**Background**

A hobbyist wants a desk prank: a wheeled robot that passes for a right-hand computer mouse and drives off when somebody reaches for it. It waits on a table in an office or workshop. The hobbyist builds one a year and will also repair and reprogram it.

**Goals**

- Seen from above, the top reads as an ordinary mouse, 100 to 130 mm long, with a palm rest and two buttons. No wiring shows.
- It starts when a hand comes within 100 to 200 mm of the palm end, and drives away from the hand.
- It reaches at least 0.4 m/s within half a second, without going over backwards.
- It can turn round inside a circle of 200 mm.
- Each run ends by itself within 3 s. The robot then waits for the next hand.
- It stays armed for at least 4 hours on fresh batteries.
- A new program can be loaded without opening it.
- Batteries can be changed in 5 minutes with hand tools, with nothing unplugged except the batteries themselves.

**Constraints**

- Volume: one a year.
- Size: at most 150 mm long, 140 mm wide and 140 mm high, with every moving part in its worst position.
- Mass: at most 600 g with batteries, so that one hand can pick it up.
- Supply: 9 V, from the alkaline blocks that the owner keeps in stock (6LR61 to IEC 60086-2, at most 48.5 x 26.5 x 17.5 mm). Their number is free.
- Load: the hand that catches it may press down anywhere on the top with 50 N.
- Surroundings: a smooth, level, dry table indoors.

## Design

**What a getaway asks of the wheels**

I start with the drive at the brief's limits. A robot of 600 g that reaches 0.4 m/s in 0.5 s needs 0.6 x 0.8 = 0.48 N. I add 0.3 N for rolling, about 5% of the weight. On wheels of 75 mm that is 0.78 x 0.0375 / 2 = 0.015 N m each.

The common plastic gearmotor with 48:1 gears gives 0.024 N m steadily at 6 V and turns at 200 rpm unloaded. With 75 mm wheels that is 0.79 m/s free, and 0.79 x (1 - 0.015/0.08) = 0.64 m/s under this load. Wheels of 40 mm would hide under the mouse, but they run at 0.42 m/s free and about 0.38 m/s loaded, which misses the target. So I take the 75 x 15 push-on wheel made for this motor.

Four driven wheels are out: two of 75 mm in line use the whole 150 mm of length before there is any gap. Two driven wheels and a swivel caster turn on the spot with no steering gear. The track is 100 mm, and the hub bosses stand 61.5 mm from the centre line, so the width is 123 mm.

**Stacking motors, batteries and mouse**

The motors lie lengthwise between the wheels. Laid level, their cans would hang 17.5 mm below a floor at 45 mm. I raise their tails by 12 degrees through windows in the floor, which leaves about 7 mm of the tail end below it. The tails then top out near 58 mm, so the battery tray sits at 57.6 mm with notches for them. The batteries end at 76.7 mm, and the deck goes on at 78 mm.

I could put the batteries up in the mouse shell instead. That lifts 92 g by at least 21 mm and the centre of mass by about 4 mm, and it sends wires to the lid. Low and forward is better, because there they also hold the caster down.

One battery would save space, but a run-down block at 7.5 V with about 2.8 ohm inside drops to 4.7 V at 1 A. The controller module wants about 7 V at its input and could reset at every start. I use two blocks, one for the motors and one for the logic, side by side: 53 mm of battery in a box at least 66 mm wide there.

**Keeping the nose down**

I estimate the mass at 510 g: motors 70, batteries with snaps 96, wheels 80, caster 33, electronics 30, fasteners 29, printed parts 160, and the rest for wires and error. The centre of mass should lie about 20 mm ahead of the axle and 55 mm up; both are still to be measured. The nose then lifts at 9.81 x 20/55 = 3.6 m/s².

The motor driver chops each motor's current at 0.74 A, which gives 0.08 x (0.74 - 0.2)/(1.3 - 0.2) = 0.039 N m. Both wheels together push with 2.1 N, or 4.1 m/s² on 510 g, so a sudden start can rear the robot. The program therefore ramps the motors over 0.3 s, at most 0.79/0.3 = 2.6 m/s². If it rears anyway, for instance against a wall, a tail skid 5 mm clear of the table stops it at 5 degrees. The centre of mass is then still 18 mm ahead of the axle, and the robot drops back on its caster.

**The box and what hangs from it**

At one a year nothing repays a tool, so the structure is printed from filament. A folded sheet box would need separate posts for the tray, board and lid; a print grows them from the floor. I choose PETG over PLA because it softens later and creeps less under the motors' bolts.

The walls and floor are 2 mm. The floor is 4 mm where the caster hangs, and the rear wall is 4.5 mm around the ranger. Its round holes get 45 degree roofs, which leave only a short flat to bridge. The deck is a 2 mm plate, printed face down with its bosses growing up.

A bracket under the floor has two tabs between the gearboxes. Each gearbox seats its upper front corner under a ledge and is held by two M3 x 30 bolts, whose nuts sit captive in slots. The wheels' load presses the bracket's rear edge up against the floor, 13.6 mm ahead of the axle, and its two screws keep the front edge from levering away. The caster is 33 mm high, and a 12 mm spacer brings it to the floor. The spacer has a narrow neck because the motors' straps pass on both sides. Two front skids hang under the box's front corners, 33 mm from the centre line, because the caster's roller sweeps 31 mm around its pivot.

The mouse top is doubly curved all over. Filament would leave steps on its shallow crown, so the body, cover and small dummy button are printed in PA12 powder and painted. The body's flanks are 3.5 mm thick. The cover is 1.8 mm thick and lies 0.3 mm above a roof in the body, so a pressing hand closes that gap and the roof helps to carry it.

**Seeing the hand, and the wiring**

An ultrasonic ranger looks out of the rear wall below the palm, tilted up 10 degrees toward the hand. A two-pole rocker switch sits in the floor between the wheels, where nothing knocks it; the price is that the robot must be picked up to be switched.

The controller board stands on three posts behind the batteries. Its module rises through a window in the deck, so its USB socket faces a 12.6 x 11.4 mm notch in the thumb flank, above the tyre and the deck. The motors' wires run between the batteries. Supply, motors and ranger have keyed plugs of three, two and four ways, and no wire goes to the lid. Each battery has its own resettable fuse and reversal guard; these and the motor driver aren't in the model yet.

**Putting it together**

With the box upside down I fit the bracket with its nuts, then the motors. The spacer is screwed on from inside the box, and the caster to the spacer from below. The ranger, switch and skids follow, then the tray, board, plugs and batteries. The mouse is screwed to the deck as a lid, and four M3 screws from below close it. The wheels go on last, with each gearbox supported. For new batteries, those four screws come out and the lid lifts off. A foam strip under the deck, squeezed from 4 to 2.5 mm, holds the batteries in their pockets.

**Checking against the brief**

- Size: met. It is 144 x 123 x 122 mm, and about 145 mm long with the caster swung forward, within 150 x 140 x 140 mm.
- Mass: met by estimate at 510 g of 600 g; to be weighed.
- Mouse top: met, about 115 mm long, between 100 and 130 mm, with no wire in sight.
- Hand at 100 to 200 mm: to be tested, as the trigger distance is set in the program. It drives off forward, away from the hand.
- Speed: met by calculation, 0.64 m/s at 6 V even at 600 g. Counting no motion during the ramp, it has 0.4 m/s after 0.3 + 0.4 x 0.6 / (2.1 - 0.3) = 0.43 s, of 0.5 s allowed; to be timed on used batteries. The start without going over is also to be tested.
- Turning: met. The furthest point, on a front skid, sweeps a circle of about 191 mm, and 197 mm with one wheel a quarter slower, of 200 mm allowed.
- Run within 3 s: the program stops at 2 s and rests for 3 s before the next hand; to be tested.
- Four hours armed: 550 mAh / 45 mA = 12 h on paper. Not all of that is usable at the voltage the module needs, so this is to be tested.
- Programming while closed: met, as a 10.6 x 8.5 mm plug passes the notch.
- Battery change: four screws and only the snaps to pull; the 5 minutes are to be timed.
- 9 V supply: met, with two 6LR61 blocks in pockets drawn for the largest size.
- 50 N anywhere on top: missed, as 50 N on the deck's lip or rear corners can still tip the robot. On the mouse itself it is met by calculation for the shafts and for standing; the gearmotors' cases are to be tested. Pressed centrally over the axle, each wheel takes about 26 N. The shaft's flats begin 17.1 mm from the tyre's middle and have a section modulus of 10.4 mm³, so they see 26 x 17.1 / 10.4 = 43 MPa. At the deck's side edge, 40 mm off centre, it is 46 N and 76 MPa, more than the usual acetal shaft bears. The gearmotors therefore have steel output shafts of the same section, for which 76 MPa is little; whether their plastic cases bear the 46 N has to be tested. For the cover, deck, bracket, hubs and skids the stress under 50 N is still to be worked out. At the palm's rear end, 40 mm behind the axle, 5.0 x 20 / 40 = 2.5 N already rears the robot onto its tail skid. With a narrow skid right under the rear wall, 50 N there would tip it over, so the skid leans back to a tip 40 mm wide. At 5.4 degrees this tip stands 52 mm behind the axle, and a push on the palm's last edge 46 cos 5.4° + 48 sin 5.4° = 50 mm; the weight holds another 5.0 x 70 / 50 = 7 mm. On the tip of a button the robot leans forward from 5.0 N x 19 mm / 30 mm = 3.2 N.

That last figure is the price of a short wheelbase, with the roller only 39 mm ahead of the axle. So the two front skids, 4 mm clear of the table, catch the nose 85 mm ahead of the axle, at the cost of a clean front. With the caster swung sideways the roller's front edge stands 64 mm ahead of the axle, and the robot leans 11 degrees before both touch. A push on the button tips then comes 69 cos 11° + 60 sin 11° = 79 mm ahead of the axle, 2 mm past the skids' tips. The robot's weight still holds it, with 5.0 N x 54 mm = 270 N mm against 50 N x 2 mm = 100 N mm. This is to be tried with the caster at every angle. The deck's lip ahead of the buttons stays a weak spot, as 50 N on it can still tip the robot. The very tips of the deck's rear corners are another, 8 mm outside the line from the tail skid's tip to the tyre: 50 N x 8 mm = 400 N mm against 5.0 N x 56 mm = 280 N mm. Both stay open: before release the front skids must hang lower, about 1.5 mm clear of the table, and the tail skid's tip must be wider. Without the skids I would expect a square edge of 3 mm, met at 0.5 m/s, to throw it on its nose. They clear that edge and should catch the nose, but whether the robot then climbs it is to be tested. The brief asks only for a smooth, level table. But a 2 s run can cover 0.79 x 2 = 1.6 m and the robot can't sense the table's edge, so the run must be shortened to suit or a sensor added. It also has no encoders, so the angle of each turn is only as good as the timing.

design.py (build123d, millimetres) builds the pieces and their assembly, and ends with product, the parts list, where each made piece names the folder of its shop programs. Its other words: bodies: what moves as one, the first standing still; joins: how the copies of a body hold; joints: a tree, each at 0 in the pose drawn; rolls: how it runs on the floor; cables: drawn only; order: each copy with the way it comes from, and how far; show: about six seconds of the product at work; along: threaded on before the wire is fixed; carries: the load of its use; yearly: how many are made in a year; spec: the ratings, loads, sizes and flows of such a product; aside: pushed off its place meanwhile; drives: what moves each axis. Part 1 of 2:

FILE: design.py
"""Runaway mouse robot: a mouse top on a printed box, with two driven wheels and a swivel caster.

x points to the mouse's buttons, y to its thumb side; the origin lies on the floor under the drive axle.
"""

import functools
import math

from build123d import *


# ---------------------------------------------------------------- sizes

# Push-on wheels for TT gearmotors
TYRE_D, TYRE_W, TRACK = 75, 15, 100
AXLE_Z = TYRE_D / 2
BLOCKS, GROOVE_W, GROOVE_DEPTH, SIDE_GROOVE_DEPTH, SIDE_RING_D = 42, 2.6, 3.2, 2.1, 58.4
HOLLOW_D, HOLLOW_W = 63, 6.8  # the tyre is open inside
HUB_D, HUB_W, HUB_BORE = 48.6, 15.4, 40.4
WELL_D, WELL_W, WEB_T = 44.6, 12.4, 1.6  # the tyre's seat between the flanges, and the web
PETALS, PETAL_R, PETAL_CENTRE, PETAL_T, PETAL_TOP, PETAL_ANGLE = 6, 12.3, (8.5, -4.2), 1.1, 6, 15
CAP_D, CAP_TOP, CAP_HOLE = 10, 11.5, 5
SOCKET_D, SOCKET_DEPTH, SOCKET_PLAY = 9, 8, 0.1
RIB_D, RIB_L, RIB_BITE = 0.8, 5, 0.15  # four crush ribs in the socket grip the shaft

# Chassis box. Each side wall is a strip of triangles between the rim and the sole, from rear to nose.
BOX_Z, BOX_H, WALL, FLOOR = 45, 33, 2, 2
REAR_X, NOSE_X, NOSE_Y = -41, 79, 12
RIM = [(REAR_X, 31.7), (-27, 31.7), (-20.5, 35.3), (-13.5, 37.5), (-6.5, 38.8), (3, 39.3), (12, 38.4), (23.5, 36), (33, 34), (63, 33.2), (69.5, 28.3), (NOSE_X, NOSE_Y)]
SOLE = [(REAR_X, 33.3), (-19, 33.6), (-12, 34.6), (-4, 34.6), (5, 34.6), (14, 35), (27, 35.7), (36, 36.2), (71.5, 34.6), (NOSE_X, NOSE_Y)]
KNEE_H, TOE = 4, (71, 37.7)  # the front corner flares out below this height
LID_SCREWS = [(x, side * y) for x, y in ((-34.6, 25.7), (65.5, 22.5)) for side in (-1, 1)]
LID_BOSS_D, LID_BOSS_H, TUBE_D, TUBE_BORE, TUBE_SEAT, SPIGOT_H = 8, 8, 9.2, 7, 3.2, 1
M3_CLEAR, M3_SINK, PILOT, POST_D, LEAD_IN = 3.4, 6.72, 2.3, 6.4, 0.4

# Deck: the near side from the rear, the nose, then the far side
DECK_Z, DECK_T = BOX_Z + BOX_H, 2
DECK_NEAR = [(-44.4, -32), (-29, -32.4), (-20.5, -35.8), (-14, -38), (-7, -39.4), (3, -39.8), (12, -39), (23.5, -36.5), (33, -34.5), (40, -34.2), (64.5, -34)]
DECK_NOSE = [(71.5, -27), (76, -22), (82, -7), (84.5, 7.5), (83, 22.5), (77, 33)]
DECK_FAR = [(64.5, 36), *[(x, -y) for x, y in DECK_NEAR[-4::-1]]]
WINDOW_X, WINDOW_L, WINDOW_W, WINDOW_R = -8, 34, 56, 6  # the Nano and the plugs stand up through the deck
DECK_RIB_AT, DECK_RIB_L, DECK_RIB_T, DECK_RIB_H = (3, 33), 38, 1.6, 5  # under the strips beside the window
DECK_SEAM, DECK_SEAM_W, DECK_SEAM_DEPTH = [(32.4, -35.2), (40, -29), (52, -22)], 0.8, 0.4  # where the nose plate meets the rim under the mouse

# Mouse top. Rows of its control net, with heights above the deck:
# x; near foot, belly; near shoulder y and height; crown, middle ridge; far shoulder y and height; thumb hollow, far foot; shoulder blend
MOUSE_Z = DECK_Z + DECK_T
MOUSE_ROWS = [
    (-46.5, -6, 0.5, -4, -4, 1, 0, 3, -4, -0.5, 5, 1),
    (-46.5, -12, 1, -7.5, 1, 5, 0, 8, 3, -1, 13, 3),
    (-41, -18, 1.5, -12, 7, 6, 0, 12.5, 11, -2, 21, 5),
    (-31, -28, 2, -17, 16, 6.5, 0, 19, 20, -2, 29, 7),
    (-19, -35.5, 3, -20.5, 26, 5, 0, 23, 29.5, 0, 35, 6),
    (-5, -38.5, 4, -23, 30.5, 5, 0, 26.5, 37, 3, 39, 5),
    (9, -38, 4, -24.5, 28, 6, 1, 27, 41.5, 4, 39, 4),
    (23, -34.5, 4, -24.5, 25, 5, 1, 27, 43.5, 4, 37, 3),
    (37, -30.5, 3, -24.5, 21, 3.5, 1, 27.5, 40, 3, 34, 3),
    (51, -26, 2, -23, 16, 3, 1, 26.5, 31.5, 2, 30, 3),
    (63, -21, 1.5, -22, 11.5, 1.5, 1, 25, 22.5, 0, 26, 3),
    (72, -18.5, 1.5, -19, 6, 0, 1, 22, 14.5, 0, 23, 3),
]
FOOT_H = -6  # the net runs on under the deck, where the skin is cut off
TOP_POINTS = [(0.23, -0.5), (0.37, -0.3), (0.43, 1), (0.57, 1), (0.63, -0.3), (0.77, -1.5)]  # way across the top, share of the ridge
# Outside, ahead of the palm, the ridge along the slit is flat between two creases, and the near shoulder is a crease too
RIDGE_Y, RIDGE_EDGE, CREASE_BLEND = 1.8, [(4.4, 0.97), (5.4, 0.95), (6.2, 0.5), (8, -0.35)], 1.2  # way from its middle, share of the ridge
SEAM_NEAR = [(-50, -18.5), (-39, -17.7), (-28, -17.8), (-12, -20.4), (4, -22.6), (24, -23.3), (49, -21.8), (74, -18.5)]
SEAM_FAR = [(-50, 16.5), (-38, 17), (-26, 19), (-8, 23), (16, 25.6), (40, 25.5), (58, 23.6), (74, 20.5)]
MOUSE_NOSE = [(53, -28), (59.8, -21), (65, -7.4), (67.3, 2), (69.3, 14), (67.6, 22.7), (60, 33)]
CHIN = [(33, 0), (43, 1.7), (51, 4), (56, 7.6), (60, 10.3)]  # x, height: the flanks leave the deck
COVER_T, SEAM_GAP, COVER_GAP, SHELL_T = 1.8, 0.5, 0.3, 3.5
SLIT_X, SLIT_Y, SLIT_W = 6.6, 1.4, 1.2
SCROLL_AT, SCROLL_L, SCROLL_W = (45.4, 2.2), 18, 8.8
COLLAR_T, COLLAR_Z, COLLAR_SLOPE = 1.2, 22.5, 31  # the wall of the scroll opening, and its lower edge
BUTTON_X, BUTTON_L, BUTTON_W, BUTTON_SLOPE = 24.1, 8.3, 2.8, 14
BUTTON_SEAT, BUTTON_TOP, FLANGE_L, FLANGE_W, FLANGE_TOP = 33.6, 41.3, 11, 5.4, 35.8  # seat and flange
# Seats of the cover's bosses: two under the palm, and one under each button leaf, which switches nothing here
COVER_SCREWS = [(-14, SLIT_Y - 9, 24), (-14, SLIT_Y + 9, 24), (54, SLIT_Y - 10, 13.6), (54, SLIT_Y + 10, 19)]
COVER_BOSS_D, SEAT_T = 5, 1.6
MOUSE_SCREWS, MOUSE_BOSS_D = [(-33, 0), (10, -29), (10, 29)], 7
PORT_W, PORT_H = 12.6, 11.4  # notch in the thumb flank for a USB Mini-B plug, 10.6 x 8.5

# TT gearmotor, 48:1. Its tail is raised into the box, so that it lies behind the wheel
MOTOR_Y, MOTOR_TILT = 23, 12
GEARBOX_W, GEARBOX_H, GEARBOX_END, SLEEVE_W, SLEEVE_END = 18.8, 22.4, 25.7, 17, 37
CAN_D, CAN_W, CAN_END, MOTOR_END = 20, 15, 46.5, 51
STRAP_X, STRAP_W, STRAP_H, STRAP_T = 29, 21, 10, 2  # the strap and its hooks stand out past the gearbox
SHAFT_D, SHAFT_FLATS, SHAFT_OUT = 5.4, 3.7, 8.8
MOTOR_HOLE_X, MOTOR_HOLE_PITCH = 20.3, 17.5
MOTOR_TAGS = [(MOTOR_END + 1.5, y, 7.4) for y in (-3, 3)]
MOTOR_IN, MOTOR_OUT = MOTOR_Y - GEARBOX_W / 2, MOTOR_Y + GEARBOX_W / 2
BOLT_PAD = 3.6  # from the gearbox to the upper bolt's head, through the wall
BAY_X, BAY_END, BAY_W, BAY_H, BAY_LEAN = 26, 55, STRAP_W + 1, 8, 0.3  # room for the strap in the box's floor and wall

# Motor bracket
BRACKET_X, BRACKET_L, TAB_T, BRACKET_T, TAB_LOW, TAB_HIGH = 13.6, 14.2, 9, 7, 28.4, 56
BRACKET_SCREWS = [(17, 0), (24.4, 0)]
NUT_Y, TRAP_FLATS, TRAP_T = MOTOR_IN - 3, 5.6, 4.3  # slots that grip the nuts, ISO 10511 M3: 5.5 across, 4 high
CRADLE_T, CRADLE_Z, CRADLE_PLAY = 1.2, 51.5, 0.15  # a ledge in which the gearbox's upper front corner seats
TAB_BEVEL = 2.4  # under the ledge, where the motor's strap passes
SPINE_W = 2 * (MOTOR_IN - TAB_T) - 0.6  # the box's rib, between the tabs

# Tail skid: clear of the floor, it stops the robot rearing at 5 degrees, and reaches back past a push on the palm's end
SKID_X, SKID_L, SKID_W, SKID_END, SKID_TIP_L, SKID_TIP_W, SKID_CLEAR = -40, 12, 10, -57, 10, 40, 5
SKID_FOOT_W, SKID_FOOT_T, SKID_SCREWS, SKID_PAD_H = 30, 3, [(-34.6, -10.5), (-34.6, 10.5)], 7
TONGUE_L, TONGUE_W, TONGUE_H = 7, 6, 1.2

# Front skids, outside the caster's sweep: they catch the nose when a button's tip is pressed
FRONT_SKID_X, FRONT_SKID_END, FRONT_SKID_Y, FRONT_SKID_W, FRONT_SKID_CLEAR = 56, 87, 36.4, 6, 4
FRONT_FOOT_L, FRONT_FOOT_Y = 15, 26.8  # the foot's inner edge leaves the lid screw's tube open
FRONT_PAD_AT, FRONT_PAD_L, FRONT_PAD_W = (63.2, 30), 14.6, 7.2
FRONT_SCREWS = [(x, side * 30.2) for side in (-1, 1) for x in (59, 67.5)]

CASTER_X, CASTER_H, CASTER_T, TRAIL, SWIVEL_ANGLE = 57, 33, 1.2, 18, 28
ROLLER_D, ROLLER_W, FORK_GAP, CROWN_Z = 25, 17, 21, 27
CASTER_HOLES = [(x, y) for x in (-15, 15) for y in (-11.5, 11.5)]
CASTER_SPACER, CASTER_PAD, CASTER_PAD_W = BOX_Z - CASTER_H, 4, 28.4
SPACER_L, SPACER_W, SPACER_R, SPACER_FOOT_T, SPACER_NECK_W = 37, 30, 3.5, 6.4, 19  # its neck rises between the motors' straps
FLOOR_SCREWS = [(x, y) for x in (-9, 9) for y in (-5.5, 5.5)]

# 6LR61 batteries, at the largest size of IEC 60086-2
CELL_L, CELL_W, CELL_T, STUD_H, STUD_PITCH = 46.4, 26.5, 17.5, 2.1, 12.7
CELL_X, CELL_Y, CELL_PLAY, TRAY_Z, TRAY_FLOOR, TRAY_H, TRAY_LIP = 13, 16.25, 0.6, 57.6, 1.6, 6.6, 1.2
CELL_Z = TRAY_Z + TRAY_FLOOR + CELL_T / 2
TRAY_SCREWS, TRAY_REST = [(20.7, 0), (42, 0)], (58.5, 0)  # its front end lies on a third post
FOAM_X, FOAM_W, FOAM_L, FOAM_T, FOAM_SEAT = 28, 12, 44, 4, 1.2  # a strip in the deck holds both down, squeezed to 2.5
SNAP_T = 5.2

# HC-SR04 ranger in the rear wall, and the rocker switch in the floor, where no knock reaches it
RANGER_Z, RANGER_TILT, HORN_D, HORN_L, HORN_PITCH = 64, 10, 16, 12, 26
RANGER_PADS = [(8.3, 2.54 * (1.5 - k)) for k in range(4)]  # GND, Echo, Trig, Vcc
SWITCH_X, SWITCH_CUT = -15, (19.4, 13.2)  # 19.2 x 13, and 0.2 for a printed floor
TAG_PITCH, TAG_END = 7, 16

# Circuit board, where a part's place is its pin 1 (x, y, angle)
BOARD_T, BOARD_HOLE, XH_PITCH, PLUG_TOP, PLUG_GRIP = 1.6, 3.2, 2.5, 9.8, 0.03
CONTROLLER_Z, CONTROLLER_BOX = 68.5, (-24, -30, 3.5, 30)  # so high that a USB plug clears the far wheel and the deck
CONTROLLER_HOLES = [(-19.8, -26.1), (-19.8, 26.1), (-0.5, 0)]
NANO_X, NANO_PINS, NANO_PITCH, NANO_ROWS, NANO_SOCKET_H = -14.5, 15, 2.54, 15.24, 8.5
NANO_AT = (NANO_X + NANO_ROWS / 2, -16.5, 180)
PLUG_X = -1.7
SUPPLY_AT, RIGHT_MOTOR_AT, LEFT_MOTOR_AT, RANGER_AT = [(PLUG_X, y, 90) for y in (-21, -9.6, 7.1, 16)]

UP = (Align.CENTER, Align.CENTER, Align.MIN)
DOWN = (Align.CENTER, Align.CENTER, Align.MAX)

# ---------------------------------------------------------------- places

MOTOR_PLACES = [Pos(0, side * MOTOR_Y, AXLE_Z) * Rot(0, -MOTOR_TILT, 0) for side in (-1, 1)]
LOWER_BOLT, UPPER_BOLT = [(MOTOR_PLACES[0] * Pos(MOTOR_HOLE_X, 0, way * MOTOR_HOLE_PITCH / 2)).position for way in (-1, 1)]
RANGER_PLACE = Pos(REAR_X, 0, RANGER_Z) * Rot(0, RANGER_TILT - 90, 0) * Pos(0, 0, -HORN_L) * Rot(0, 0, 180)
SWITCH_PLACE = Pos(SWITCH_X, 0, BOX_Z) * Rot(180, 0, 0)


def outward(side, x, y, z):
    """A place at y from the centre line on the near (-1) or far (1) side, with its z pointing out."""
    return Pos(x, side * y, z) * Rot(-90 * side, 0, 0)


def on_board(at):
    return Pos(at[0], at[1], CONTROLLER_Z + BOARD_T) * Rot(0, 0, at[2])


def slab(x0, x1, y0, y1, z0, z1, mode=Mode.ADD):
    """A block between two corners."""
    with Locations((x0, y0, z0)):
        Box(x1 - x0, y1 - y0, z1 - z0, align=Align.MIN, mode=mode)


# ---------------------------------------------------------------- chassis


def inset(side, depth):
    """One side of an outline that is symmetric about x, moved in by depth."""
    path = [Vector(side[0][0], 0), *map(Vector, side), Vector(side[-1][0], 0)]
    inward = [(b - a).normalized().cross(Vector(0, 0, 1)) for a, b in zip(path, path[1:])]
    return [tuple(p + (m + n) * (depth / (1 + m.dot(n))))[:2] for p, m, n in zip(path[1:], inward, inward[1:])]


def hull(depth, floor, top):
    """The faceted body of the box, or with a depth the room inside it."""
    rim = [Vector(x, y, top) for x, y in inset(RIM, depth)]
    sole = [Vector(x, y, floor) for x, y in inset(SOLE, depth)]
    under, facets = list(sole), []
    if not depth:
        sole[-2], under[-2] = sole[-2] + Vector(0, 0, KNEE_H), Vector(TOE)
        facets += [(sole[-3], under[-2], sole[-2]), (under[-2], sole[-1], sole[-2])]
    ladder = [*sole[:8], sole[7], *sole[8:], sole[-1]]
    for i in range(len(rim) - 1):
        facets += [(rim[i], ladder[i], rim[i + 1]), (ladder[i], ladder[i + 1], rim[i + 1])]
    facets = [f for f in facets if f[0] != f[1]]
    across = lambda points: [Vector(p.X, -p.Y, p.Z) for p in reversed(points)]
    ends = [rim, under, [rim[0], sole[0]], [rim[-1], sole[-1]]]
    loops = [*facets, *map(across, facets), *[[*points, *across(points)] for points in ends]]
    return Solid(Shell([Face(Wire.make_polygon(points)) for points in loops])).fix()


def make_chassis_box():
    tube_top, tray, board = BOX_H - LID_BOSS_H, TRAY_Z - BOX_Z, CONTROLLER_Z - BOX_Z
    ranger = Pos(0, 0, -BOX_Z) * RANGER_PLACE
    horns = [ranger * Pos(0, side * HORN_PITCH / 2, 0) for side in (-1, 1)]
    bolt = (UPPER_BOLT.X, UPPER_BOLT.Z - BOX_Z)
    with BuildPart() as box:
        add(hull(0, 0, BOX_H))
        add(hull(WALL, FLOOR, BOX_H), mode=Mode.SUBTRACT)
        # Everything inside and underneath
        with Locations(*LID_SCREWS):
            Cylinder(TUBE_D / 2, tube_top, align=UP)
        with Locations(*CONTROLLER_HOLES):
            Cylinder(POST_D / 2, board, align=UP)
        with BuildSketch():  # webs tie the board's rear posts to the walls
            with Locations(CONTROLLER_HOLES[1]):
                Rectangle(1.6, 6.6, align=(Align.CENTER, Align.MIN))
            mirror(about=Plane.XZ)
        extrude(amount=board - 3)
        # A spine runs from the board's front post, between the bracket's tabs, to the tray's posts
        with Locations(TRAY_SCREWS[1], TRAY_REST):
            Cylinder(POST_D / 2, tray, align=UP)
        slab(CONTROLLER_HOLES[2][0], TRAY_SCREWS[1][0], -1.2, 1.2, 0, tray)
        slab(BRACKET_X, BRACKET_X + BRACKET_L, -SPINE_W / 2, SPINE_W / 2, 0, tray)
        # The floor is thicker between the motor windows, where the caster hangs
        slab(BRACKET_X + BRACKET_L, NOSE_X - 1.5, -CASTER_PAD_W / 2, CASTER_PAD_W / 2, 0, CASTER_PAD)
        with Locations((CASTER_X, 0)):  # recess for the tongue of the caster's spacer
            Box(TONGUE_L + 0.4, TONGUE_W + 0.4, TONGUE_H + 0.3, align=UP, mode=Mode.SUBTRACT)
        # The rear wall is thicker where the ranger's two horns are glued in
        slab(REAR_X + 1, REAR_X + 4.5, -23, 23, 1, BOX_H)
        with Locations(*horns):
            Cylinder(HORN_D / 2 + 0.15, HORN_L + 4, align=UP, mode=Mode.SUBTRACT)
        with BuildSketch(Plane.YZ.offset(REAR_X)):  # the holes' roofs rise at 45 degrees, to print without support
            with Locations(*[(side * HORN_PITCH / 2, RANGER_Z - BOX_Z + 4.9) for side in (-1, 1)]):
                Trapezoid(12.6, 3.6, 45, align=(Align.CENTER, Align.MIN))
        extrude(amount=4.5, mode=Mode.SUBTRACT)
        # A pad takes the tail skid's screws, and a recess its tongue
        slab(REAR_X + 1, SKID_SCREWS[0][0] + POST_D / 2, -SKID_FOOT_W / 2, SKID_FOOT_W / 2, 0, SKID_PAD_H)
        slab(REAR_X, SKID_X + TONGUE_L, -TONGUE_W / 2 - 0.15, TONGUE_W / 2 + 0.15, 0, TONGUE_H + 0.3, Mode.SUBTRACT)
        # Pads in the front corners take the front skids' screws
        with BuildSketch():
            with Locations(FRONT_PAD_AT):
                Rectangle(FRONT_PAD_L, FRONT_PAD_W)
            mirror(about=Plane.XZ)
        extrude(amount=SKID_PAD_H)
        # Motor windows, and slots for the bracket's tabs
        with BuildSketch():
            with Locations((7, MOTOR_Y)):
                Rectangle(42, GEARBOX_W + 0.5)
            with Locations((BRACKET_X + BRACKET_L / 2, MOTOR_IN - TAB_T / 2)):
                Rectangle(BRACKET_L + 0.6, TAB_T + 0.6)
            mirror(about=Plane.XZ)
        extrude(amount=CASTER_PAD, mode=Mode.SUBTRACT)
        # Each window runs on as a wider bay for the motor's strap; its outer side leans in with the wall
        with BuildSketch(Plane.YZ.offset(BAY_X)):
            inner, outer = MOTOR_Y - BAY_W / 2, MOTOR_Y + BAY_W / 2
            Polygon((inner, 0), (outer, 0), (outer - BAY_LEAN, BAY_H), (outer - BAY_LEAN - WALL, BAY_H + WALL), (inner, BAY_H + WALL), align=None)
            mirror(about=Plane.YZ)
        extrude(amount=BAY_END - BAY_X, mode=Mode.SUBTRACT)
        # Each gearbox's upper bolt comes through a pad in the wall
        with BuildSketch(Plane.XZ.offset(MOTOR_OUT), Plane.XZ.offset(-MOTOR_OUT - BOLT_PAD)):
            with Locations(bolt):
                Circle(3.5)
                Rectangle(7, bolt[1], align=(Align.CENTER, Align.MAX))
        extrude(amount=BOLT_PAD)
        with Locations(*[outward(side, bolt[0], MOTOR_OUT, bolt[1]) for side in (-1, 1)]):
            Cylinder(M3_CLEAR / 2, BOLT_PAD, align=UP, mode=Mode.SUBTRACT)
        with BuildSketch(Plane.YZ.offset(bolt[0])):  # lead-in for the gearbox
            Polygon((MOTOR_OUT, 0), (MOTOR_OUT + 0.6, 0), (MOTOR_OUT, 1.5), align=None)
            mirror(about=Plane.YZ)
        extrude(amount=3.5, both=True, mode=Mode.SUBTRACT)
        # Lid screws go up the tubes; each tube's top centres a spigot of the deck
        with Locations(*LID_SCREWS):
            Cylinder(TUBE_BORE / 2, tube_top - SPIGOT_H - TUBE_SEAT, align=UP, mode=Mode.SUBTRACT)
            with Locations(Location((0, 0, tube_top - SPIGOT_H - TUBE_SEAT), (180, 0, 0))):
                CounterSinkHole(M3_CLEAR / 2, M3_SINK / 2, 5, 90)
            with Locations((0, 0, tube_top)):
                Cylinder(LID_BOSS_D / 2 + 0.3, LID_BOSS_H, align=UP, mode=Mode.SUBTRACT)
                Cone(3.4, 3.8, SPIGOT_H, align=DOWN, mode=Mode.SUBTRACT)
        with Locations(*[(CASTER_X + x, y) for x, y in FLOOR_SCREWS]):
            Cylinder(M3_CLEAR / 2, CASTER_PAD, align=UP, mode=Mode.SUBTRACT)
        with Locations(*[(x, y, board) for x, y in CONTROLLER_HOLES]):
            CounterSinkHole(PILOT / 2, PILOT / 2 + LEAD_IN, 9, 90)
        with Locations(*[(x, y, tray) for x, y in TRAY_SCREWS]):
            CounterSinkHole(PILOT / 2, PILOT / 2 + LEAD_IN, tray - FLOOR, 90)
        with Locations(*[Location((x, y, 0), (180, 0, 0)) for x, y in BRACKET_SCREWS + SKID_SCREWS + FRONT_SCREWS]):
            CounterSinkHole(PILOT / 2, PILOT / 2 + LEAD_IN, 7.2, 90)
        # Panel cut-out of a KCD1 rocker switch
        with Locations((SWITCH_X, 0)):
            Box(*SWITCH_CUT, FLOOR, align=UP, mode=Mode.SUBTRACT)
    return box.part


def make_deck():
    with BuildPart() as deck:
        with BuildSketch():
            Polygon(*DECK_NEAR, *DECK_NOSE, *DECK_FAR, align=None)
            with Locations((WINDOW_X, 0)):
                RectangleRounded(WINDOW_L, WINDOW_W, WINDOW_R, mode=Mode.SUBTRACT)
        extrude(amount=DECK_T)
        with BuildSketch(Plane.XY.offset(DECK_T)):
            SlotArc(Edge.make_three_point_arc(*DECK_SEAM), DECK_SEAM_W)
            mirror(about=Plane.XZ)
        extrude(amount=-DECK_SEAM_DEPTH, mode=Mode.SUBTRACT)
        with BuildSketch(*[Plane.XZ.offset(side * DECK_RIB_AT[1]) for side in (-1, 1)]):
            with Locations((DECK_RIB_AT[0], -DECK_RIB_H / 2)):
                Trapezoid(DECK_RIB_L, DECK_RIB_H, 45, rotation=180)
        extrude(amount=DECK_RIB_T / 2, both=True)
        # Bosses with spigots and seats for M3 heat-set inserts
        with Locations(*LID_SCREWS):
            Cylinder(LID_BOSS_D / 2, LID_BOSS_H, align=DOWN)
            with Locations((0, 0, -LID_BOSS_H)):
                Cone(3.1, 3.5, SPIGOT_H, align=DOWN)
            with Locations((0, 0, -1.5)):
                Cylinder(2, LID_BOSS_H, align=DOWN, mode=Mode.SUBTRACT)
        with Locations((FOAM_X, 0)):  # seat of the battery pad
            Box(FOAM_W + 1, FOAM_L + 1, FOAM_SEAT, align=UP, mode=Mode.SUBTRACT)
        with Locations(*MOUSE_SCREWS):
            Hole(M3_CLEAR / 2)
    return deck.part


def make_motor_bracket():
    """A saddle under the floor whose two tabs seat the gearboxes and hold their nuts."""
    low, high = TAB_LOW - BOX_Z, TAB_HIGH - BOX_Z
    bolts = [(p.X, p.Z - BOX_Z) for p in (LOWER_BOLT, UPPER_BOLT)]
    with BuildPart() as bracket:
        with BuildSketch(Plane.YZ.offset(BRACKET_X)) as section:
            Rectangle(2 * MOTOR_IN, BRACKET_T, align=(Align.CENTER, Align.MAX))
            with Locations((MOTOR_IN, high)):
                Rectangle(TAB_T, high - low, align=Align.MAX)
                Rectangle(CRADLE_T, TAB_HIGH - CRADLE_Z, align=(Align.MIN, Align.MAX))
            mirror(about=Plane.YZ)
            fillet([v for v in section.vertices() if abs(v.Y + BRACKET_T) < 0.01 and abs(v.X) < MOTOR_IN - 1], 1.2)
            chamfer(section.vertices().group_by(Axis.Y)[-1], 0.6)
        extrude(amount=BRACKET_L)
        with Locations(*[Pos(0, 0, -BOX_Z) * place for place in MOTOR_PLACES]):
            Box(2 * (GEARBOX_END + CRADLE_PLAY), GEARBOX_W, GEARBOX_H + 2 * CRADLE_PLAY, mode=Mode.SUBTRACT)
        with BuildSketch(Plane.XY.offset(low)):
            with Locations(*[(BRACKET_X + BRACKET_L, side * MOTOR_IN) for side in (-1, 1)]):
                RegularPolygon(TAB_BEVEL, 4)
        extrude(amount=CRADLE_Z - TAB_LOW, mode=Mode.SUBTRACT)
        # The nuts are pushed in from the rear face, each until it meets the point of its slot
        with BuildSketch(Plane.XZ.offset(NUT_Y - TRAP_T), Plane.XZ.offset(-NUT_Y)):
            with Locations(*bolts):
                RegularPolygon(TRAP_FLATS / 2, 6, major_radius=False)
                Rectangle(BRACKET_L, TRAP_FLATS, align=(Align.MAX, Align.CENTER))
            with Locations(*[(BRACKET_X, z) for _, z in bolts]):
                RegularPolygon(TRAP_FLATS / 2 + LEAD_IN, 4)
        extrude(amount=TRAP_T, mode=Mode.SUBTRACT)
        with Locations(*[Location((x, 0, z), (90, 0, 0)) for x, z in bolts]):
            Hole(M3_CLEAR / 2)
        with Locations(*BRACKET_SCREWS):
            Hole(M3_CLEAR / 2)
    return bracket.part


def make_tail_skid():
    """A leg that leans back from the rear wall to a wide tip, with a foot for two screws and a tongue that locates it."""
    tip, front = SKID_CLEAR - BOX_Z, SKID_X + SKID_L
    half, wide = SKID_W / 2, SKID_TIP_W / 2
    with BuildPart() as skid:
        with BuildSketch(Plane.YZ.offset(SKID_END)) as section:
            Rectangle(SKID_FOOT_W, SKID_FOOT_T, align=(Align.CENTER, Align.MAX))
            Polygon((-wide, tip), (wide, tip), (wide, tip + 4), (half, tip + 16), (half, 0), (-half, 0), (-half, tip + 16), (-wide, tip + 4), align=None)
            fillet([v for v in section.vertices() if v.Y < -1 and abs(v.X) < SKID_W], 2.5)
        extrude(amount=front - SKID_END)
        with BuildSketch(Plane.XZ):  # the leg widens only behind the screws, so that a driver reaches them
            Polygon((SKID_X, 0), (SKID_X, -SKID_FOOT_T), (SKID_END, tip + 7), (SKID_END, tip + 2), (SKID_END + 2, tip), (SKID_END + SKID_TIP_L, tip), (front, -2 * SKID_FOOT_T), (front, 0), align=None)
        extrude(amount=SKID_FOOT_W, both=True, mode=Mode.INTERSECT)
        with BuildSketch(Plane.YZ.offset(SKID_X)) as tongue:
            Rectangle(TONGUE_W, TONGUE_H, align=(Align.CENTER, Align.MIN))
            chamfer(tongue.vertices().group_by(Axis.Y)[-1], LEAD_IN)
        extrude(amount=TONGUE_L)
        with Locations(*SKID_SCREWS):
            Hole(M3_CLEAR / 2)
    return skid.part


def make_front_skid(side):
    """A leg that leans forward beside the caster, with a foot on its inner side for two screws."""
    x, end, tip = FRONT_SKID_X, FRONT_SKID_END, FRONT_SKID_CLEAR - BOX_Z
    with BuildPart() as skid:
        with BuildSketch(Plane.XZ.offset(-side * FRONT_SKID_Y)):
            Polygon((x, 0), (x, -2 * SKID_FOOT_T), (end - 10, tip), (end - 2, tip), (end, tip + 3), (end, tip + 10), (x + 17, 0), align=None)
        extrude(amount=FRONT_SKID_W / 2, both=True)
        y0, y1 = sorted((side * FRONT_FOOT_Y, side * FRONT_SKID_Y))
        slab(x, x + FRONT_FOOT_L, y0, y1, -SKID_FOOT_T, 0)
        with Locations(*[(sx, sy) for sx, sy in FRONT_SCREWS if sy * side > 0]):
            Hole(M3_CLEAR / 2)
    return skid.part


def make_caster_spacer():
    """A foot for the caster's plate, and a neck with a tongue that locates it under the floor; it fits either way round."""
    with BuildPart() as spacer:
        with BuildSketch():
            RectangleRounded(SPACER_L, SPACER_W, SPACER_R)
        extrude(amount=SPACER_FOOT_T)
        Box(SPACER_L, SPACER_NECK_W, CASTER_SPACER, align=UP)
        Box(TONGUE_L, TONGUE_W, CASTER_SPACER + TONGUE_H, align=UP)
        chamfer(spacer.edges().group_by(Axis.Z)[-1], LEAD_IN)
        with Locations(*[Location((x, y, 0), (180, 0, 0)) for x, y in CASTER_HOLES], *[(x, y, CASTER_SPACER) for x, y in FLOOR_SCREWS]):
            CounterSinkHole(PILOT / 2, PILOT / 2 + LEAD_IN, CASTER_SPACER, 90)
    return spacer.part


def make_battery_tray():
    """Two pockets for 6LR61 blocks, above the motors; the motors' wires run along its spine."""
    half, end = CELL_Y + CELL_W / 2, CELL_X + CELL_L
    with BuildPart() as tray:
        slab(CELL_X - 1.7, end + 1.5, -half - 1.35, half + 1.35, 0, TRAY_H)
        with Locations(*[(CELL_X + CELL_L / 2, side * CELL_Y, TRAY_FLOOR) for side in (-1, 1)]):
            Box(CELL_L + CELL_PLAY, CELL_W + CELL_PLAY, TRAY_H, align=UP, mode=Mode.SUBTRACT)
        # Low at the terminal end, so that the snaps pass over it
        with Locations(*[(CELL_X - 1, side * CELL_Y, TRAY_FLOOR + TRAY_LIP) for side in (-1, 1)]):
            Box(2, CELL_W + CELL_PLAY, TRAY_H, align=UP, mode=Mode.SUBTRACT)
        # Notches for the motors' tails, and a slot for their leads
        with BuildSketch():
            with Locations((47.5, half)):
                RectangleRounded(17, 30, 2)
            mirror(about=Plane.XZ)
            with Locations((52, 0)):
                RectangleRounded(11, 8, 2)
        extrude(amount=TRAY_H, mode=Mode.SUBTRACT)
        with Locations(*TRAY_SCREWS):
            Hole(1.6)
    return tray.part


# ---------------------------------------------------------------- mouse top


def mouse_section(x, foot, belly, near_y, near_h, crown, ridge, far_y, far_h, hollow, far_foot, blend, outside):
    """Control points across the mouse: near flank, shoulder, the two leaves with their ridge, shoulder, thumb flank."""
    start, near, far, end = Vector(x, foot, FOOT_H), Vector(x, near_y, near_h), Vector(x, far_y, far_h), Vector(x, far_foot, FOOT_H)
    points, near_blend = TOP_POINTS, blend
    if outside and ridge:
        edges = sorted(((RIDGE_Y + side * y - near_y) / (far_y - near_y), share) for y, share in RIDGE_EDGE for side in (-1, 1))
        points, near_blend = [TOP_POINTS[0], *edges, TOP_POINTS[-1]], CREASE_BLEND
    elif outside:  # as many points, evenly spread, leave the palm smooth
        points = [(0.185 + 0.07 * k, 0) for k in range(2 * len(RIDGE_EDGE) + 2)]
    top = [near + (far - near) * t + Vector(0, 0, 4 * crown * t * (1 - t) + ridge * share) for t, share in points]
    flank = (start + near) / 2 - Vector(0, belly)
    waist, rest = far + (end - far) * 0.55 - Vector(0, hollow), far + (end - far) * 0.75 + Vector(0, abs(hollow) / 2)
    shoulder = lambda a, corner, b, size: [corner + (a - corner).normalized() * size, corner, corner + (b - corner).normalized() * size]
    return [start, flank, *shoulder(flank, near, top[0], near_blend), *top, *shoulder(top[-1], far, waist, blend), waist, rest, end]


def even_knots(count):
    return [0, 0, 0, *range(count - 2), *[count - 3] * 3]


@functools.cache
def mouse_skin(depth=0, top_only=False):
    """The mouse as one smooth solid, or the skin at a depth under it; top_only lowers the top and leaves the flanks."""
    net = [mouse_section(*row, outside=not depth) for row in MOUSE_ROWS]
    rows, columns = len(net), len(net[0])

    def normal(i, j):
        along = net[min(i + 1, rows - 1)][j] - net[max(i - 1, 0)][j]
        return along.cross(net[i][min(j + 1, columns - 1)] - net[i][max(j - 1, 0)]).normalized()

    def sunk(i, j):
        if top_only:
            way = normal(i, min(max(j, 4), 11))
        else:
            corner = next((c for c in (3, 12) if abs(j - c) <= 1), None)
            a, b = (normal(i, corner - 1), normal(i, corner + 1)) if corner else (normal(i, j),) * 2
            way = (a + b) / (1 + a.dot(b))
        return net[i][j] - (Vector(0, way.Y, way.Z) if i == rows - 1 else way) * depth

    rails = [Edge.make_bspline([sunk(i, j) for i in range(rows)], even_knots(rows), 3) for j in range(columns)]
    stations = [k / 3 for k in range(3 * (rows - 3) + 1)]
    arches = [Edge.make_bspline([Vector(rail.geom_adaptor().Value(s)) for rail in rails], even_knots(columns), 3) for s in stations]
    return Solid.make_loft([Wire([arch, Edge.make_line(arch @ 1, arch @ 0)]) for arch in arches])


@functools.cache
def mouse_blank():
    """The skin, cut off at the deck and at the nose."""
    with BuildPart() as blank:
        with BuildSketch():
            with BuildLine():
                Spline(*MOUSE_NOSE)
                Polyline(MOUSE_NOSE[-1], (55, 45), (-50, 45), (-50, -45), (50, -45), MOUSE_NOSE[0])
            make_face()
        extrude(amount=50)
        add(mouse_skin(), mode=Mode.INTERSECT)
    return blank.part


def seam_prism(gap):
    """All that lies between the two seams."""
    near, far = [(x, y - gap) for x, y in SEAM_NEAR], [(x, y + gap) for x, y in SEAM_FAR]
    with BuildPart() as prism:
        with BuildSketch(Plane.XY.offset(-1)):
            with BuildLine():
                Spline(*near)
                Spline(*far)
                Line(near[0], far[0])
                Line(near[-1], far[-1])
            make_face()
        extrude(amount=52)
    return prism.part


def make_mouse_body():
    """The flanks, joined by a roof on which the top cover lies."""
    with BuildPart() as bed:
        add(seam_prism(SEAM_GAP / 2))
        add(mouse_skin(COVER_T + COVER_GAP, True), mode=Mode.SUBTRACT)
    # The hollow, less the bosses, the button's seat and the wall under the nose
    with BuildPart() as room:
        add(mouse_skin(SHELL_T))
        with BuildSketch(Plane.XZ):
            Polygon((49, -20), (80, -20), (80, 50), (58, 50), (58, 11.4), (50.5, 5.6), (49, 5), align=None)
        extrude(amount=50, both=True, mode=Mode.SUBTRACT)
        with Locations(*MOUSE_SCREWS):
            Cylinder(MOUSE_BOSS_D / 2, 100, mode=Mode.SUBTRACT)
        with Locations(*[(x, y, z - SEAT_T) for x, y, z in COVER_SCREWS]):
            Cylinder(COVER_BOSS_D / 2 + SEAT_T, 30, align=UP, mode=Mode.SUBTRACT)
        with Locations((BUTTON_X, SLIT_Y, BUTTON_SEAT - 1.4)):
            Box(FLANGE_L + 3.4, FLANGE_W + 3.4, 20, align=UP, mode=Mode.SUBTRACT)
    with BuildPart() as body:
        add(mouse_blank())
        add(bed.part, mode=Mode.SUBTRACT)
        add(room.part, mode=Mode.SUBTRACT)
        with BuildSketch(Plane.XZ):
            with BuildLine():
                Spline(*CHIN)
                Polyline(CHIN[-1], (80, CHIN[-1][1]), (80, -1), (CHIN[0][0], -1), CHIN[0])
            make_face()
        extrude(amount=50, both=True, mode=Mode.SUBTRACT)
        with BuildSketch(Plane.XY.offset(14)):
            with Locations(SCROLL_AT):
                SlotOverall(SCROLL_L + 2 * (COLLAR_T + COVER_GAP), SCROLL_W + 2 * (COLLAR_T + COVER_GAP))
        extrude(amount=30, mode=Mode.SUBTRACT)
        with BuildSketch(Plane.XZ):  # the USB port
            with Locations((NANO_X, 0)):
                RectangleRounded(PORT_W, 2 * PORT_H, 1.5)
        extrude(amount=-50, mode=Mode.SUBTRACT)
        with Locations((BUTTON_X, SLIT_Y, BUTTON_SEAT)):
            Box(FLANGE_L + 0.6, FLANGE_W + 0.6, 20, align=UP, mode=Mode.SUBTRACT)
        with Locations(*COVER_SCREWS):
            Cylinder(COVER_BOSS_D / 2 + 0.25, 30, align=UP, mode=Mode.SUBTRACT)
            Cylinder(1.3, 6, mode=Mode.SUBTRACT)
            with Locations((0, 0, -SEAT_T)):
                Cylinder(2.5, 20, align=DOWN, mode=Mode.SUBTRACT)  # way for the screw and its driver
        with Locations(*[Location((x, y, 0), (180, 0, 0)) for x, y in MOUSE_SCREWS]):
            CounterSinkHole(PILOT / 2, PILOT / 2 + LEAD_IN, 8.6, 90)
    return body.part


def make_top_cover():
    """Palm rest and the two button leaves, with the empty opening of the scroll wheel."""
    with BuildPart() as collar:
        with BuildSketch():
            with Locations(SCROLL_AT):
                SlotOverall(SCROLL_L + 2 * COLLAR_T, SCROLL_W + 2 * COLLAR_T)
        extrude(amount=50)
        split(bisect_by=Plane((*SCROLL_AT, COLLAR_Z)).rotated((0, COLLAR_SLOPE, 0)))
    with BuildPart() as under:
        add(mouse_skin(COVER_T, True))
        add(collar.part, mode=Mode.SUBTRACT)
        with Locations(*COVER_SCREWS):
            Cylinder(COVER_BOSS_D / 2, 30, align=UP, mode=Mode.SUBTRACT)
    with BuildPart() as cover:
        add(mouse_blank())
        add(seam_prism(-SEAM_GAP / 2), mode=Mode.INTERSECT)
        add(under.part, mode=Mode.SUBTRACT)
        with BuildSketch():
            with Locations((SLIT_X + 35, SLIT_Y)):
                SlotOverall(70, SLIT_W)
            with Locations(SCROLL_AT):
                SlotOverall(SCROLL_L, SCROLL_W)
            with Locations((BUTTON_X, SLIT_Y)):
                RectangleRounded(BUTTON_L + 0.6, BUTTON_W + 0.6, 0.5)
        extrude(amount=50, mode=Mode.SUBTRACT)
        with Locations(*[Location(seat, (180, 0, 0)) for seat in COVER_SCREWS]):
            CounterSinkHole(0.85, 1.15, 5.5, 90)
    return cover.part


def make_top_button():
    """The small button behind the scroll opening; its flange is trapped under the cover."""
    fall = math.tan(math.radians(BUTTON_SLOPE))
    side = lambda length, top: [(-length / 2, 0), (length / 2, 0), (length / 2, top - fall * length / 2), (-length / 2, top + fall * length / 2)]
    with BuildPart() as button:
        with BuildSketch(Plane.XZ):
            Polygon(*side(BUTTON_L, BUTTON_TOP - BUTTON_SEAT), align=None)
        extrude(amount=BUTTON_W / 2, both=True)
        fillet([e for e in button.edges() if e.center().Z > 0.1], 0.4)
        with BuildSketch(Plane.XZ):
            Polygon(*side(FLANGE_L, FLANGE_TOP - BUTTON_SEAT), align=None)
        extrude(amount=FLANGE_W / 2, both=True)
    return button.part


# ---------------------------------------------------------------- wheels
# Hub and tyre are bought as one wheel, which pushes onto the gearmotor's shaft


def shaft_section(play=0):
    """Output of a TT gearmotor: 5.4 across, 3.7 over two flats."""
    with BuildSketch() as section:
        Circle((SHAFT_D + play) / 2)
        Rectangle(SHAFT_D + 1, SHAFT_FLATS + play, mode=Mode.INTERSECT)
    return section.sketch


def make_wheel_hub():
    """z points outward from the middle of the tyre."""
    shaft_end = MOTOR_OUT + SHAFT_OUT - TRACK / 2
    mouth = shaft_end - SOCKET_DEPTH
    rim = [(HUB_BORE / 2, HUB_W / 2 - 0.8), (HUB_D / 2 - 1, HUB_W / 2), (HUB_D / 2, HUB_W / 2 - 0.3), (HUB_D / 2, WELL_W / 2), (WELL_D / 2, WELL_W / 2)]
    with BuildSketch() as rib:
        with Locations(PETAL_CENTRE):
            Circle(PETAL_R + PETAL_T / 2)
            Circle(PETAL_R - PETAL_T / 2, mode=Mode.SUBTRACT)
        Polygon((0, 0), (HUB_D, -1.5), (HUB_D, HUB_D), (-HUB_D / 3, HUB_D), align=None, mode=Mode.INTERSECT)
        mirror(about=Plane.XZ)
    with BuildPart() as hub:
        with BuildSketch(Plane.XZ):
            Polygon(*[(r, -z) for r, z in rim], *rim[::-1], align=None)
        revolve(axis=Axis.Z)
        Cylinder(WELL_D / 2 - 1, WEB_T)
        with BuildSketch():
            with PolarLocations(0, PETALS):
                add(rib.sketch)
        extrude(amount=PETAL_TOP)
        Cylinder(CAP_D / 2, CAP_TOP, align=UP)
        fillet(hub.edges().sort_by(Axis.Z)[-1], 1.3)
        with Locations((0, 0, CAP_TOP)):
            CounterSinkHole(CAP_HOLE / 2, CAP_HOLE / 2 + 0.3, 7, 90)
        # Spokes and the keyed socket on the inner side
        with BuildSketch():
            with PolarLocations(HUB_BORE / 4 + 1, PETALS):
                Rectangle(HUB_BORE / 2, 1.2)
        extrude(amount=-PETAL_TOP)
        Cylinder(SOCKET_D / 2, -mouth, align=DOWN)
        with BuildSketch(Plane.XY.offset(mouth)):
            add(shaft_section(SOCKET_PLAY))
        extrude(amount=SOCKET_DEPTH, mode=Mode.SUBTRACT)
        chamfer(hub.faces().sort_by(Axis.Z)[0].inner_wires()[0].edges(), LEAD_IN)
        on_round, on_flat = [(size + RIB_D) / 2 - RIB_BITE for size in (SHAFT_D, SHAFT_FLATS)]
        with Locations(*[(side * x, side * y, shaft_end - RIB_L) for x, y in ((on_round, 0), (0, on_flat)) for side in (-1, 1)]):
            Cylinder(RIB_D / 2, RIB_L, align=UP)
            Cone(0.1, RIB_D / 2, 1, align=DOWN)
    return hub.part


def make_tyre():
    """Two rows of blocks, half a pitch apart; each groove runs on down the sidewall to a plain ring."""
    r, half, ring = TYRE_D / 2, TYRE_W / 2, SIDE_RING_D / 2
    root, floor, bead = r - GROOVE_DEPTH, half - SIDE_GROOVE_DEPTH, HUB_D / 2 + 0.2
    bore, hollow = WELL_D / 2, HOLLOW_D / 2
    side = [(hollow, HOLLOW_W / 2 - 1.5), (hollow - 1.5, HOLLOW_W / 2), (bore, HOLLOW_W / 2), (bore, WELL_W / 2), (bead, WELL_W / 2), (bead, half - 0.3),
            (bead + 0.7, half + 0.1), (ring - 0.3, half + 0.1), (ring - 0.3, half - 0.3), (r, half - 0.3)]
    with BuildPart() as groove:
        with BuildSketch(Plane.XZ):
            Polygon((root, 0), (r + 1, 0), (r + 1, half + 1), (ring, half + 1), (ring, floor), (root - 1.2, floor), (root, floor - 1.2), align=None)
        extrude(amount=GROOVE_W / 2, both=True)
    with BuildPart() as tyre:
        with BuildSketch(Plane.XZ) as section:
            Polygon(*side[::-1], *[(x, -z) for x, z in side], align=None)
            fillet(section.vertices().group_by(Axis.X)[-1], 1.5)
        revolve(axis=Axis.Z)
        with PolarLocations(0, BLOCKS, 180 / BLOCKS):
            add(groove.part, mode=Mode.SUBTRACT)
        with PolarLocations(0, BLOCKS):
            add(groove.part, rotation=(180, 0, 0), mode=Mode.SUBTRACT)
    return tyre.part


# ---------------------------------------------------------------- circuit board


def make_controller_board():
    x0, y0, x1, y1 = CONTROLLER_BOX
    with BuildPart() as board:
        with BuildSketch():
            with Locations(((x0 + x1) / 2, (y0 + y1) / 2)):
                Rectangle(x1 - x0, y1 - y0)
            with Locations(*CONTROLLER_HOLES):
                Circle(BOARD_HOLE / 2, mode=Mode.SUBTRACT)
        extrude(amount=BOARD_T)
    return board.part


# ---------------------------------------------------------------- bought units


def motor_can_section(start, grow=0, width=CAN_W):
    with BuildSketch(Plane.YZ.offset(start)) as section:
        Circle(CAN_D / 2 + grow)
        Rectangle(width, 2 * CAN_D, mode=Mode.INTERSECT)
    return section.sketch


def make_gearbox():
    """The yellow case of the gearmotor: the output shaft lies along y, the motor along x."""
    nose = -GEARBOX_H / 2
    with BuildPart() as case:
        slab(nose, GEARBOX_END, -GEARBOX_W / 2, GEARBOX_W / 2, nose, -nose)
        fillet(case.edges().filter_by(Axis.Y).group_by(Axis.X)[0], 4)
        extrude(motor_can_section(GEARBOX_END, 1.2, SLEEVE_W), SLEEVE_END - GEARBOX_END)
        extrude(motor_can_section(GEARBOX_END + 1), SLEEVE_END, mode=Mode.SUBTRACT)
        slab(nose - 5, nose, -1.3, 1.3, -2.5, 2.5)
        with BuildSketch(Plane.XZ.offset(GEARBOX_W / 2)):
            with Locations((11.2, 0)):
                Circle(2)
        extrude(amount=1.8)
        with BuildSketch(Plane.XZ):
            Circle(SHAFT_D / 2 + 0.05)
            with Locations((nose - 2.6, 0), *[(MOTOR_HOLE_X, way * MOTOR_HOLE_PITCH / 2) for way in (-1, 1)]):
                Circle(1.6)
        extrude(amount=GEARBOX_W, both=True, mode=Mode.SUBTRACT)
    return case.part


def make_motor_can():
    with BuildPart() as can:
        extrude(motor_can_section(GEARBOX_END + 1), CAN_END - GEARBOX_END - 1)
    return can.part


def make_brush_cap():
    with BuildPart() as cap:
        extrude(motor_can_section(CAN_END), MOTOR_END - CAN_END)
        with Locations(Location((MOTOR_END, 0, 0), (0, 90, 0))):
            Cylinder(3, 2, align=UP)
        with Locations(*[(MOTOR_END + 1, y, z) for _, y, z in MOTOR_TAGS]):
            Box(2, 0.4, 2)
    return cap.part


def make_motor_strap():
    with BuildPart() as strap:
        slab(STRAP_X, MOTOR_END + STRAP_T, -STRAP_W / 2, STRAP_W / 2, -STRAP_H / 2, STRAP_H / 2)
        fillet(strap.edges().filter_by(Axis.Z).group_by(Axis.X)[-1], 2 * STRAP_T)
        slab(STRAP_X, MOTOR_END, -SLEEVE_W / 2, SLEEVE_W / 2, -STRAP_H / 2, STRAP_H / 2, Mode.SUBTRACT)
        with Locations(Location((MOTOR_END, 0, 0), (0, 90, 0))):
            Cylinder(3.1, 4, mode=Mode.SUBTRACT)
    return strap.part


def make_motor_capacitor():
    """A ceramic disc whose two legs are soldered to the motor's tags."""
    x, y, z = MOTOR_TAGS[1]
    with BuildPart() as disc:
        with Locations(Location((x + 2.6, 0, z - 2), (0, 90, 0))):
            Cylinder(2.8, 2)
            fillet(disc.edges().filter_by(GeomType.CIRCLE), 0.8)
        with Locations(*[(x + 0.5, side * (y - 0.45), z - 0.6) for side in (-1, 1)]):
            Box(3.6, 0.5, 0.5)
        with Locations((x + 2.3, 0, z - 0.6)):
            Box(0.5, 2 * y - 0.4, 0.5)
    return disc.part


def make_output_shaft():
    with BuildPart() as shaft:
        Cylinder(SHAFT_D / 2, GEARBOX_W + 1)
        extrude(shaft_section(), GEARBOX_W / 2 + SHAFT_OUT, both=True)
    return shaft.part


def make_caster_plate():
    """Top plate with its ball race and swivel rivet; z = 0 is the floor."""
    with BuildPart() as plate:
        with BuildSketch(Plane.XY.offset(CASTER_H)):
            RectangleRounded(38, 32, 4)
            with Locations(*CASTER_HOLES):
                Circle(1.8, mode=Mode.SUBTRACT)
        extrude(amount=-CASTER_T)
        with Locations((0, 0, CASTER_H - CASTER_T)):
            Cone(11.5, 12.5, 1.2, align=DOWN)
            Cylinder(2.5, CASTER_H - CASTER_T - CROWN_Z + 0.05, align=DOWN)
        with Locations((0, 0, CROWN_Z - 0.05)):
            Cylinder(4, 1.2, align=DOWN)
    return plate.part


def make_caster_fork():
    """Crown, ring of balls and two legs; the roller trails toward -x."""
    axle = (-TRAIL, ROLLER_D / 2)
    with BuildPart() as fork:
        with BuildSketch(Plane.XZ):
            Polygon((-9.5, CROWN_Z), (axle[0] - 3.9, axle[1] + 1), (axle[0] + 0.2, axle[1] - 4), (-4, 9), (0, 11), (9, 21), (9, CROWN_Z), align=None)
            with Locations(axle):
                Circle(4)
                Circle(2, mode=Mode.SUBTRACT)
        extrude(amount=FORK_GAP / 2 + CASTER_T, both=True)
        Box(60, FORK_GAP, 2 * CROWN_Z, mode=Mode.SUBTRACT)
        with Locations((0, 0, CROWN_Z)):
            Cylinder(15.2, CASTER_T, align=UP)
            Hole(2.55)
        with Locations((0, 0, CROWN_Z + CASTER_T + 0.85)):
            with PolarLocations(9.5, 16):
                Sphere(1.5)
    return fork.part


def make_caster_axle():
    """A hollow rivet, rolled over at both ends."""
    grip = FORK_GAP / 2 + CASTER_T
    with BuildPart() as axle:
        with BuildSketch(Plane.XZ) as section:
            Polygon((1.5, -grip - 1), (3, -grip - 1), (3, -grip), (2, -grip), (2, grip), (3, grip), (3, grip + 1), (1.5, grip + 1), align=None)
            fillet([v for v in section.vertices() if abs(v.Y) > grip + 0.5], 0.6)
        revolve(axis=Axis.Z)
    return axle.part


def make_caster_roller():
    with BuildPart() as roller:
        Cylinder(ROLLER_D / 2, ROLLER_W)
        fillet(roller.edges().filter_by(GeomType.CIRCLE), 2)
        Cylinder(4, FORK_GAP - 0.4)
        Hole(2.05)
    return roller.part

def make_battery():
    """IEC 6LR61: the terminals point to -x."""
    with BuildPart() as cell:
        with BuildSketch(Plane.YZ):
            RectangleRounded(CELL_W, CELL_T, 2)
        extrude(amount=CELL_L)
        with BuildSketch(Plane.YZ):
            with Locations((-STUD_PITCH / 2, 0)):
                Circle(2.85)
            with Locations((STUD_PITCH / 2, 0)):
                RegularPolygon(4.3, 6)
        extrude(amount=-STUD_H)
    return cell.part


def make_battery_snap():
    with BuildPart() as snap:
        with BuildSketch(Plane.YZ.offset(-0.3)):
            SlotOverall(25.5, 13)
        extrude(amount=-SNAP_T)
        add(make_battery(), mode=Mode.SUBTRACT)
    return snap.part


def make_battery_pad():
    """Self-adhesive foam tape, at its free thickness."""
    with BuildPart() as pad:
        Box(FOAM_W, FOAM_L, FOAM_T, align=DOWN)
    return pad.part


def make_ranger_board():
    """HC-SR04: the horns look along z. Its bare pin strip is taken off, and the lead is soldered into the four holes."""
    with BuildPart() as board:
        Box(20, 45, BOARD_T, align=DOWN)
        with GridLocations(17, 41, 2, 2):
            Hole(0.9)
        with Locations(*RANGER_PADS):
            Hole(0.5)
        with Locations((0, 0, -BOARD_T)):
            with GridLocations(1, 15, 1, 3):
                Box(8.6, 4, 1.5, align=DOWN)
    return board.part


def make_ranger_horns():
    """The two transducers, and the crystal between them."""
    with BuildPart() as horns:
        with GridLocations(1, HORN_PITCH, 1, 2):
            Cylinder(HORN_D / 2, HORN_L, align=UP)
            with Locations((0, 0, HORN_L)):
                Cylinder(HORN_D / 2 - 1.5, 1.5, align=DOWN, mode=Mode.SUBTRACT)
        slab(-8, -4, -9, 9, 0, 3.5)
    return horns.part


def make_power_switch():
    """KCD1 rocker with two poles; the panel's face is z = 0, and two barbed wings catch behind it."""
    with BuildPart() as switch:
        Box(21, 15, 2, align=UP)
        Box(19, 12.8, 11, align=DOWN)
        with BuildSketch(Plane.XZ):
            Polygon((-7.5, 2), (7.5, 2), (7.5, 3), (0, 3.2), (-7.5, 5), align=None)
        extrude(amount=4.8, both=True)
        with BuildSketch(Plane.XZ):
            Polygon((-10.3, -FLOOR), (-9.4, -7), (9.4, -7), (10.3, -FLOOR), align=None)
        extrude(amount=4, both=True)
        with GridLocations(TAG_PITCH, TAG_PITCH, 2, 2):
            Box(3.6, 0.8, TAG_END, align=DOWN)
    return switch.part


def make_nano():
    """Arduino Nano on its two pin strips; the origin is pin 1 on top of its socket, and the USB socket looks along -y."""
    with BuildPart() as nano:
        slab(-1.27, 16.51, -39.37, 3.81, 2.5, 4.1)
        with Locations((NANO_ROWS / 2, -NANO_PITCH * (NANO_PINS - 1) / 2)):
            with GridLocations(NANO_ROWS, 1, 2, 1):
                Box(2.5, NANO_PITCH * NANO_PINS, 2.5, align=UP)
            with GridLocations(NANO_ROWS, NANO_PITCH, 2, NANO_PINS):
                Box(0.64, 0.64, 11)
        with Locations((7.62, -22, 4.1)):
            Box(7, 7, 1.2, rotation=(0, 0, 45), align=UP)
        slab(3.8, 11.4, -41.5, -32.5, 4.1, 8)
        slab(4.4, 10.8, -41.5, -36, 4.7, 7.4, Mode.SUBTRACT)
        slab(5.6, 9.6, -12.5, -9.5, 4.1, 6)
    return nano.part


def make_nano_socket():
    """Socket strip at 2.54 for one row of the Nano's pins; the origin is its first way."""
    with BuildPart() as strip:
        with Locations((0, -NANO_PITCH * (NANO_PINS - 1) / 2, NANO_SOCKET_H)):
            Box(2.5, NANO_PITCH * NANO_PINS, NANO_SOCKET_H, align=DOWN)
            with GridLocations(1, NANO_PITCH, 1, NANO_PINS):
                Box(0.64 - PLUG_GRIP, 0.64 - PLUG_GRIP, 6.5, align=DOWN, mode=Mode.SUBTRACT)
    return strip.part


def make_socket(ways):
    """JST XH header; the origin is pin 1 on the board, and two slots key the plug."""
    last = XH_PITCH * (ways - 1)
    with BuildPart() as socket:
        slab(-2.45, last + 2.45, -3.4, 2.35, 0, 7)
        add(make_plug(ways, PLUG_GRIP), mode=Mode.SUBTRACT)
    return socket.part


def make_plug(ways, less=0):
    last = XH_PITCH * (ways - 1)
    with BuildPart() as plug:
        slab(less - 1.6, last + 1.6 - less, less - 2.6, 1.5 - less, 2, PLUG_TOP)
        with Locations((0, 1.9, 3), (last, 1.9, 3)):
            Box(1, 0.9, PLUG_TOP - 3, align=UP)
    return plug.part


def make_screw(d, length, head_d, head_h):
    """Pan head with a cross recess."""
    with BuildPart() as screw:
        Cylinder(head_d / 2, head_h, align=UP)
        fillet(screw.edges().sort_by(Axis.Z)[-1], head_h / 2)
        Cylinder(d / 2, length, align=DOWN)
        with Locations((0, 0, head_h)):
            with PolarLocations(0, 2, angular_range=180):
                Box(d, d / 5, head_h, mode=Mode.SUBTRACT)
    return screw.part


def make_countersunk_screw(length):
    with BuildPart() as screw:
        Cone(1.5, M3_SINK / 2, M3_SINK / 2 - 1.5, align=DOWN)
        Cylinder(1.5, length, align=DOWN)
        with BuildSketch():
            RegularPolygon(1, 6, major_radius=False)
        extrude(amount=-1.3, mode=Mode.SUBTRACT)
    return screw.part


def make_hexagon(flats, length, collar):
    """An M3 nylon-insert nut."""
    with BuildPart() as hexagon:
        with BuildSketch():
            RegularPolygon(flats / 2, 6, major_radius=False)
        extrude(amount=length)
        Cylinder(flats / 2 - 0.15, length + collar, align=UP)
        Hole(1.5)
    return hexagon.part


def make_insert():
    with BuildPart() as insert:
        Cylinder(2, 5, align=DOWN)
        Hole(1.5)
    return insert.part


# ---------------------------------------------------------------- assembly

SIDES = (-1, 1)
FLIP = Rot(180, 0, 0)
CASTER_PLACE = Pos(CASTER_X, 0, 0) * Rot(0, 0, SWIVEL_ANGLE)
ROLLER_PLACE = CASTER_PLACE * Pos(-TRAIL, 0, ROLLER_D / 2) * Rot(-90, 0, 0)
CELL_PLACES = [Pos(CELL_X, side * CELL_Y, CELL_Z) * Rot(90 - 90 * side, 0, 0) for side in SIDES]  # each round plus stud lies inboard, at its red lead
TWO_WAY, THREE_WAY, FOUR_WAY = [on_board(RIGHT_MOTOR_AT), on_board(LEFT_MOTOR_AT)], on_board(SUPPLY_AT), on_board(RANGER_AT)
LID_SEAT = DECK_Z - LID_BOSS_H - SPIGOT_H

if __name__ == "__main__":
    hub, tyre, shaft = make_wheel_hub(), make_tyre(), make_output_shaft()
    gearbox, can, cap, strap, capacitor = make_gearbox(), make_motor_can(), make_brush_cap(), make_motor_strap(), make_motor_capacitor()
    battery, snap, insert = make_battery(), make_battery_snap(), make_insert()
    sunk_m3x8 = make_countersunk_screw(8)
    m3x30 = make_screw(3, 30, 5.6, 2.4)
    caster_tapper, short_tapper, long_tapper = [make_screw(2.9, length, 5.5, 2.4) for length in (8, 9.5, 13)]
    small_tapper, nut = make_screw(2.2, 6.5, 4.2, 1.8), make_hexagon(5.5, 2.4, 1.6)
    socket2, plug2, nano_socket = make_socket(2), make_plug(2), make_nano_socket()
    petal_turn = Rot(0, 0, PETAL_ANGLE)
    assembly = Compound(children=[
        Pos(0, 0, BOX_Z) * make_chassis_box(),  # Chassis box-1
        Pos(0, 0, DECK_Z) * make_deck(),  # Deck-1
        Pos(0, 0, MOUSE_Z) * make_mouse_body(),  # Mouse body-1
        Pos(0, 0, MOUSE_Z) * make_top_cover(),  # Top cover-1
        Pos(BUTTON_X, SLIT_Y, MOUSE_Z + BUTTON_SEAT) * make_top_button(),  # Top button-1
        *[outward(side, 0, TRACK / 2, AXLE_Z) * petal_turn * hub for side in SIDES],  # Wheel hub
        *[outward(side, 0, TRACK / 2, AXLE_Z) * Rot(0, 0, 90) * tyre for side in SIDES],  # Tyre
        Pos(0, 0, BOX_Z) * make_motor_bracket(),  # Motor bracket-1
        *[place * gearbox for place in MOTOR_PLACES],  # Gearbox
        *[place * can for place in MOTOR_PLACES],  # Motor can
        *[place * cap for place in MOTOR_PLACES],  # Brush cap
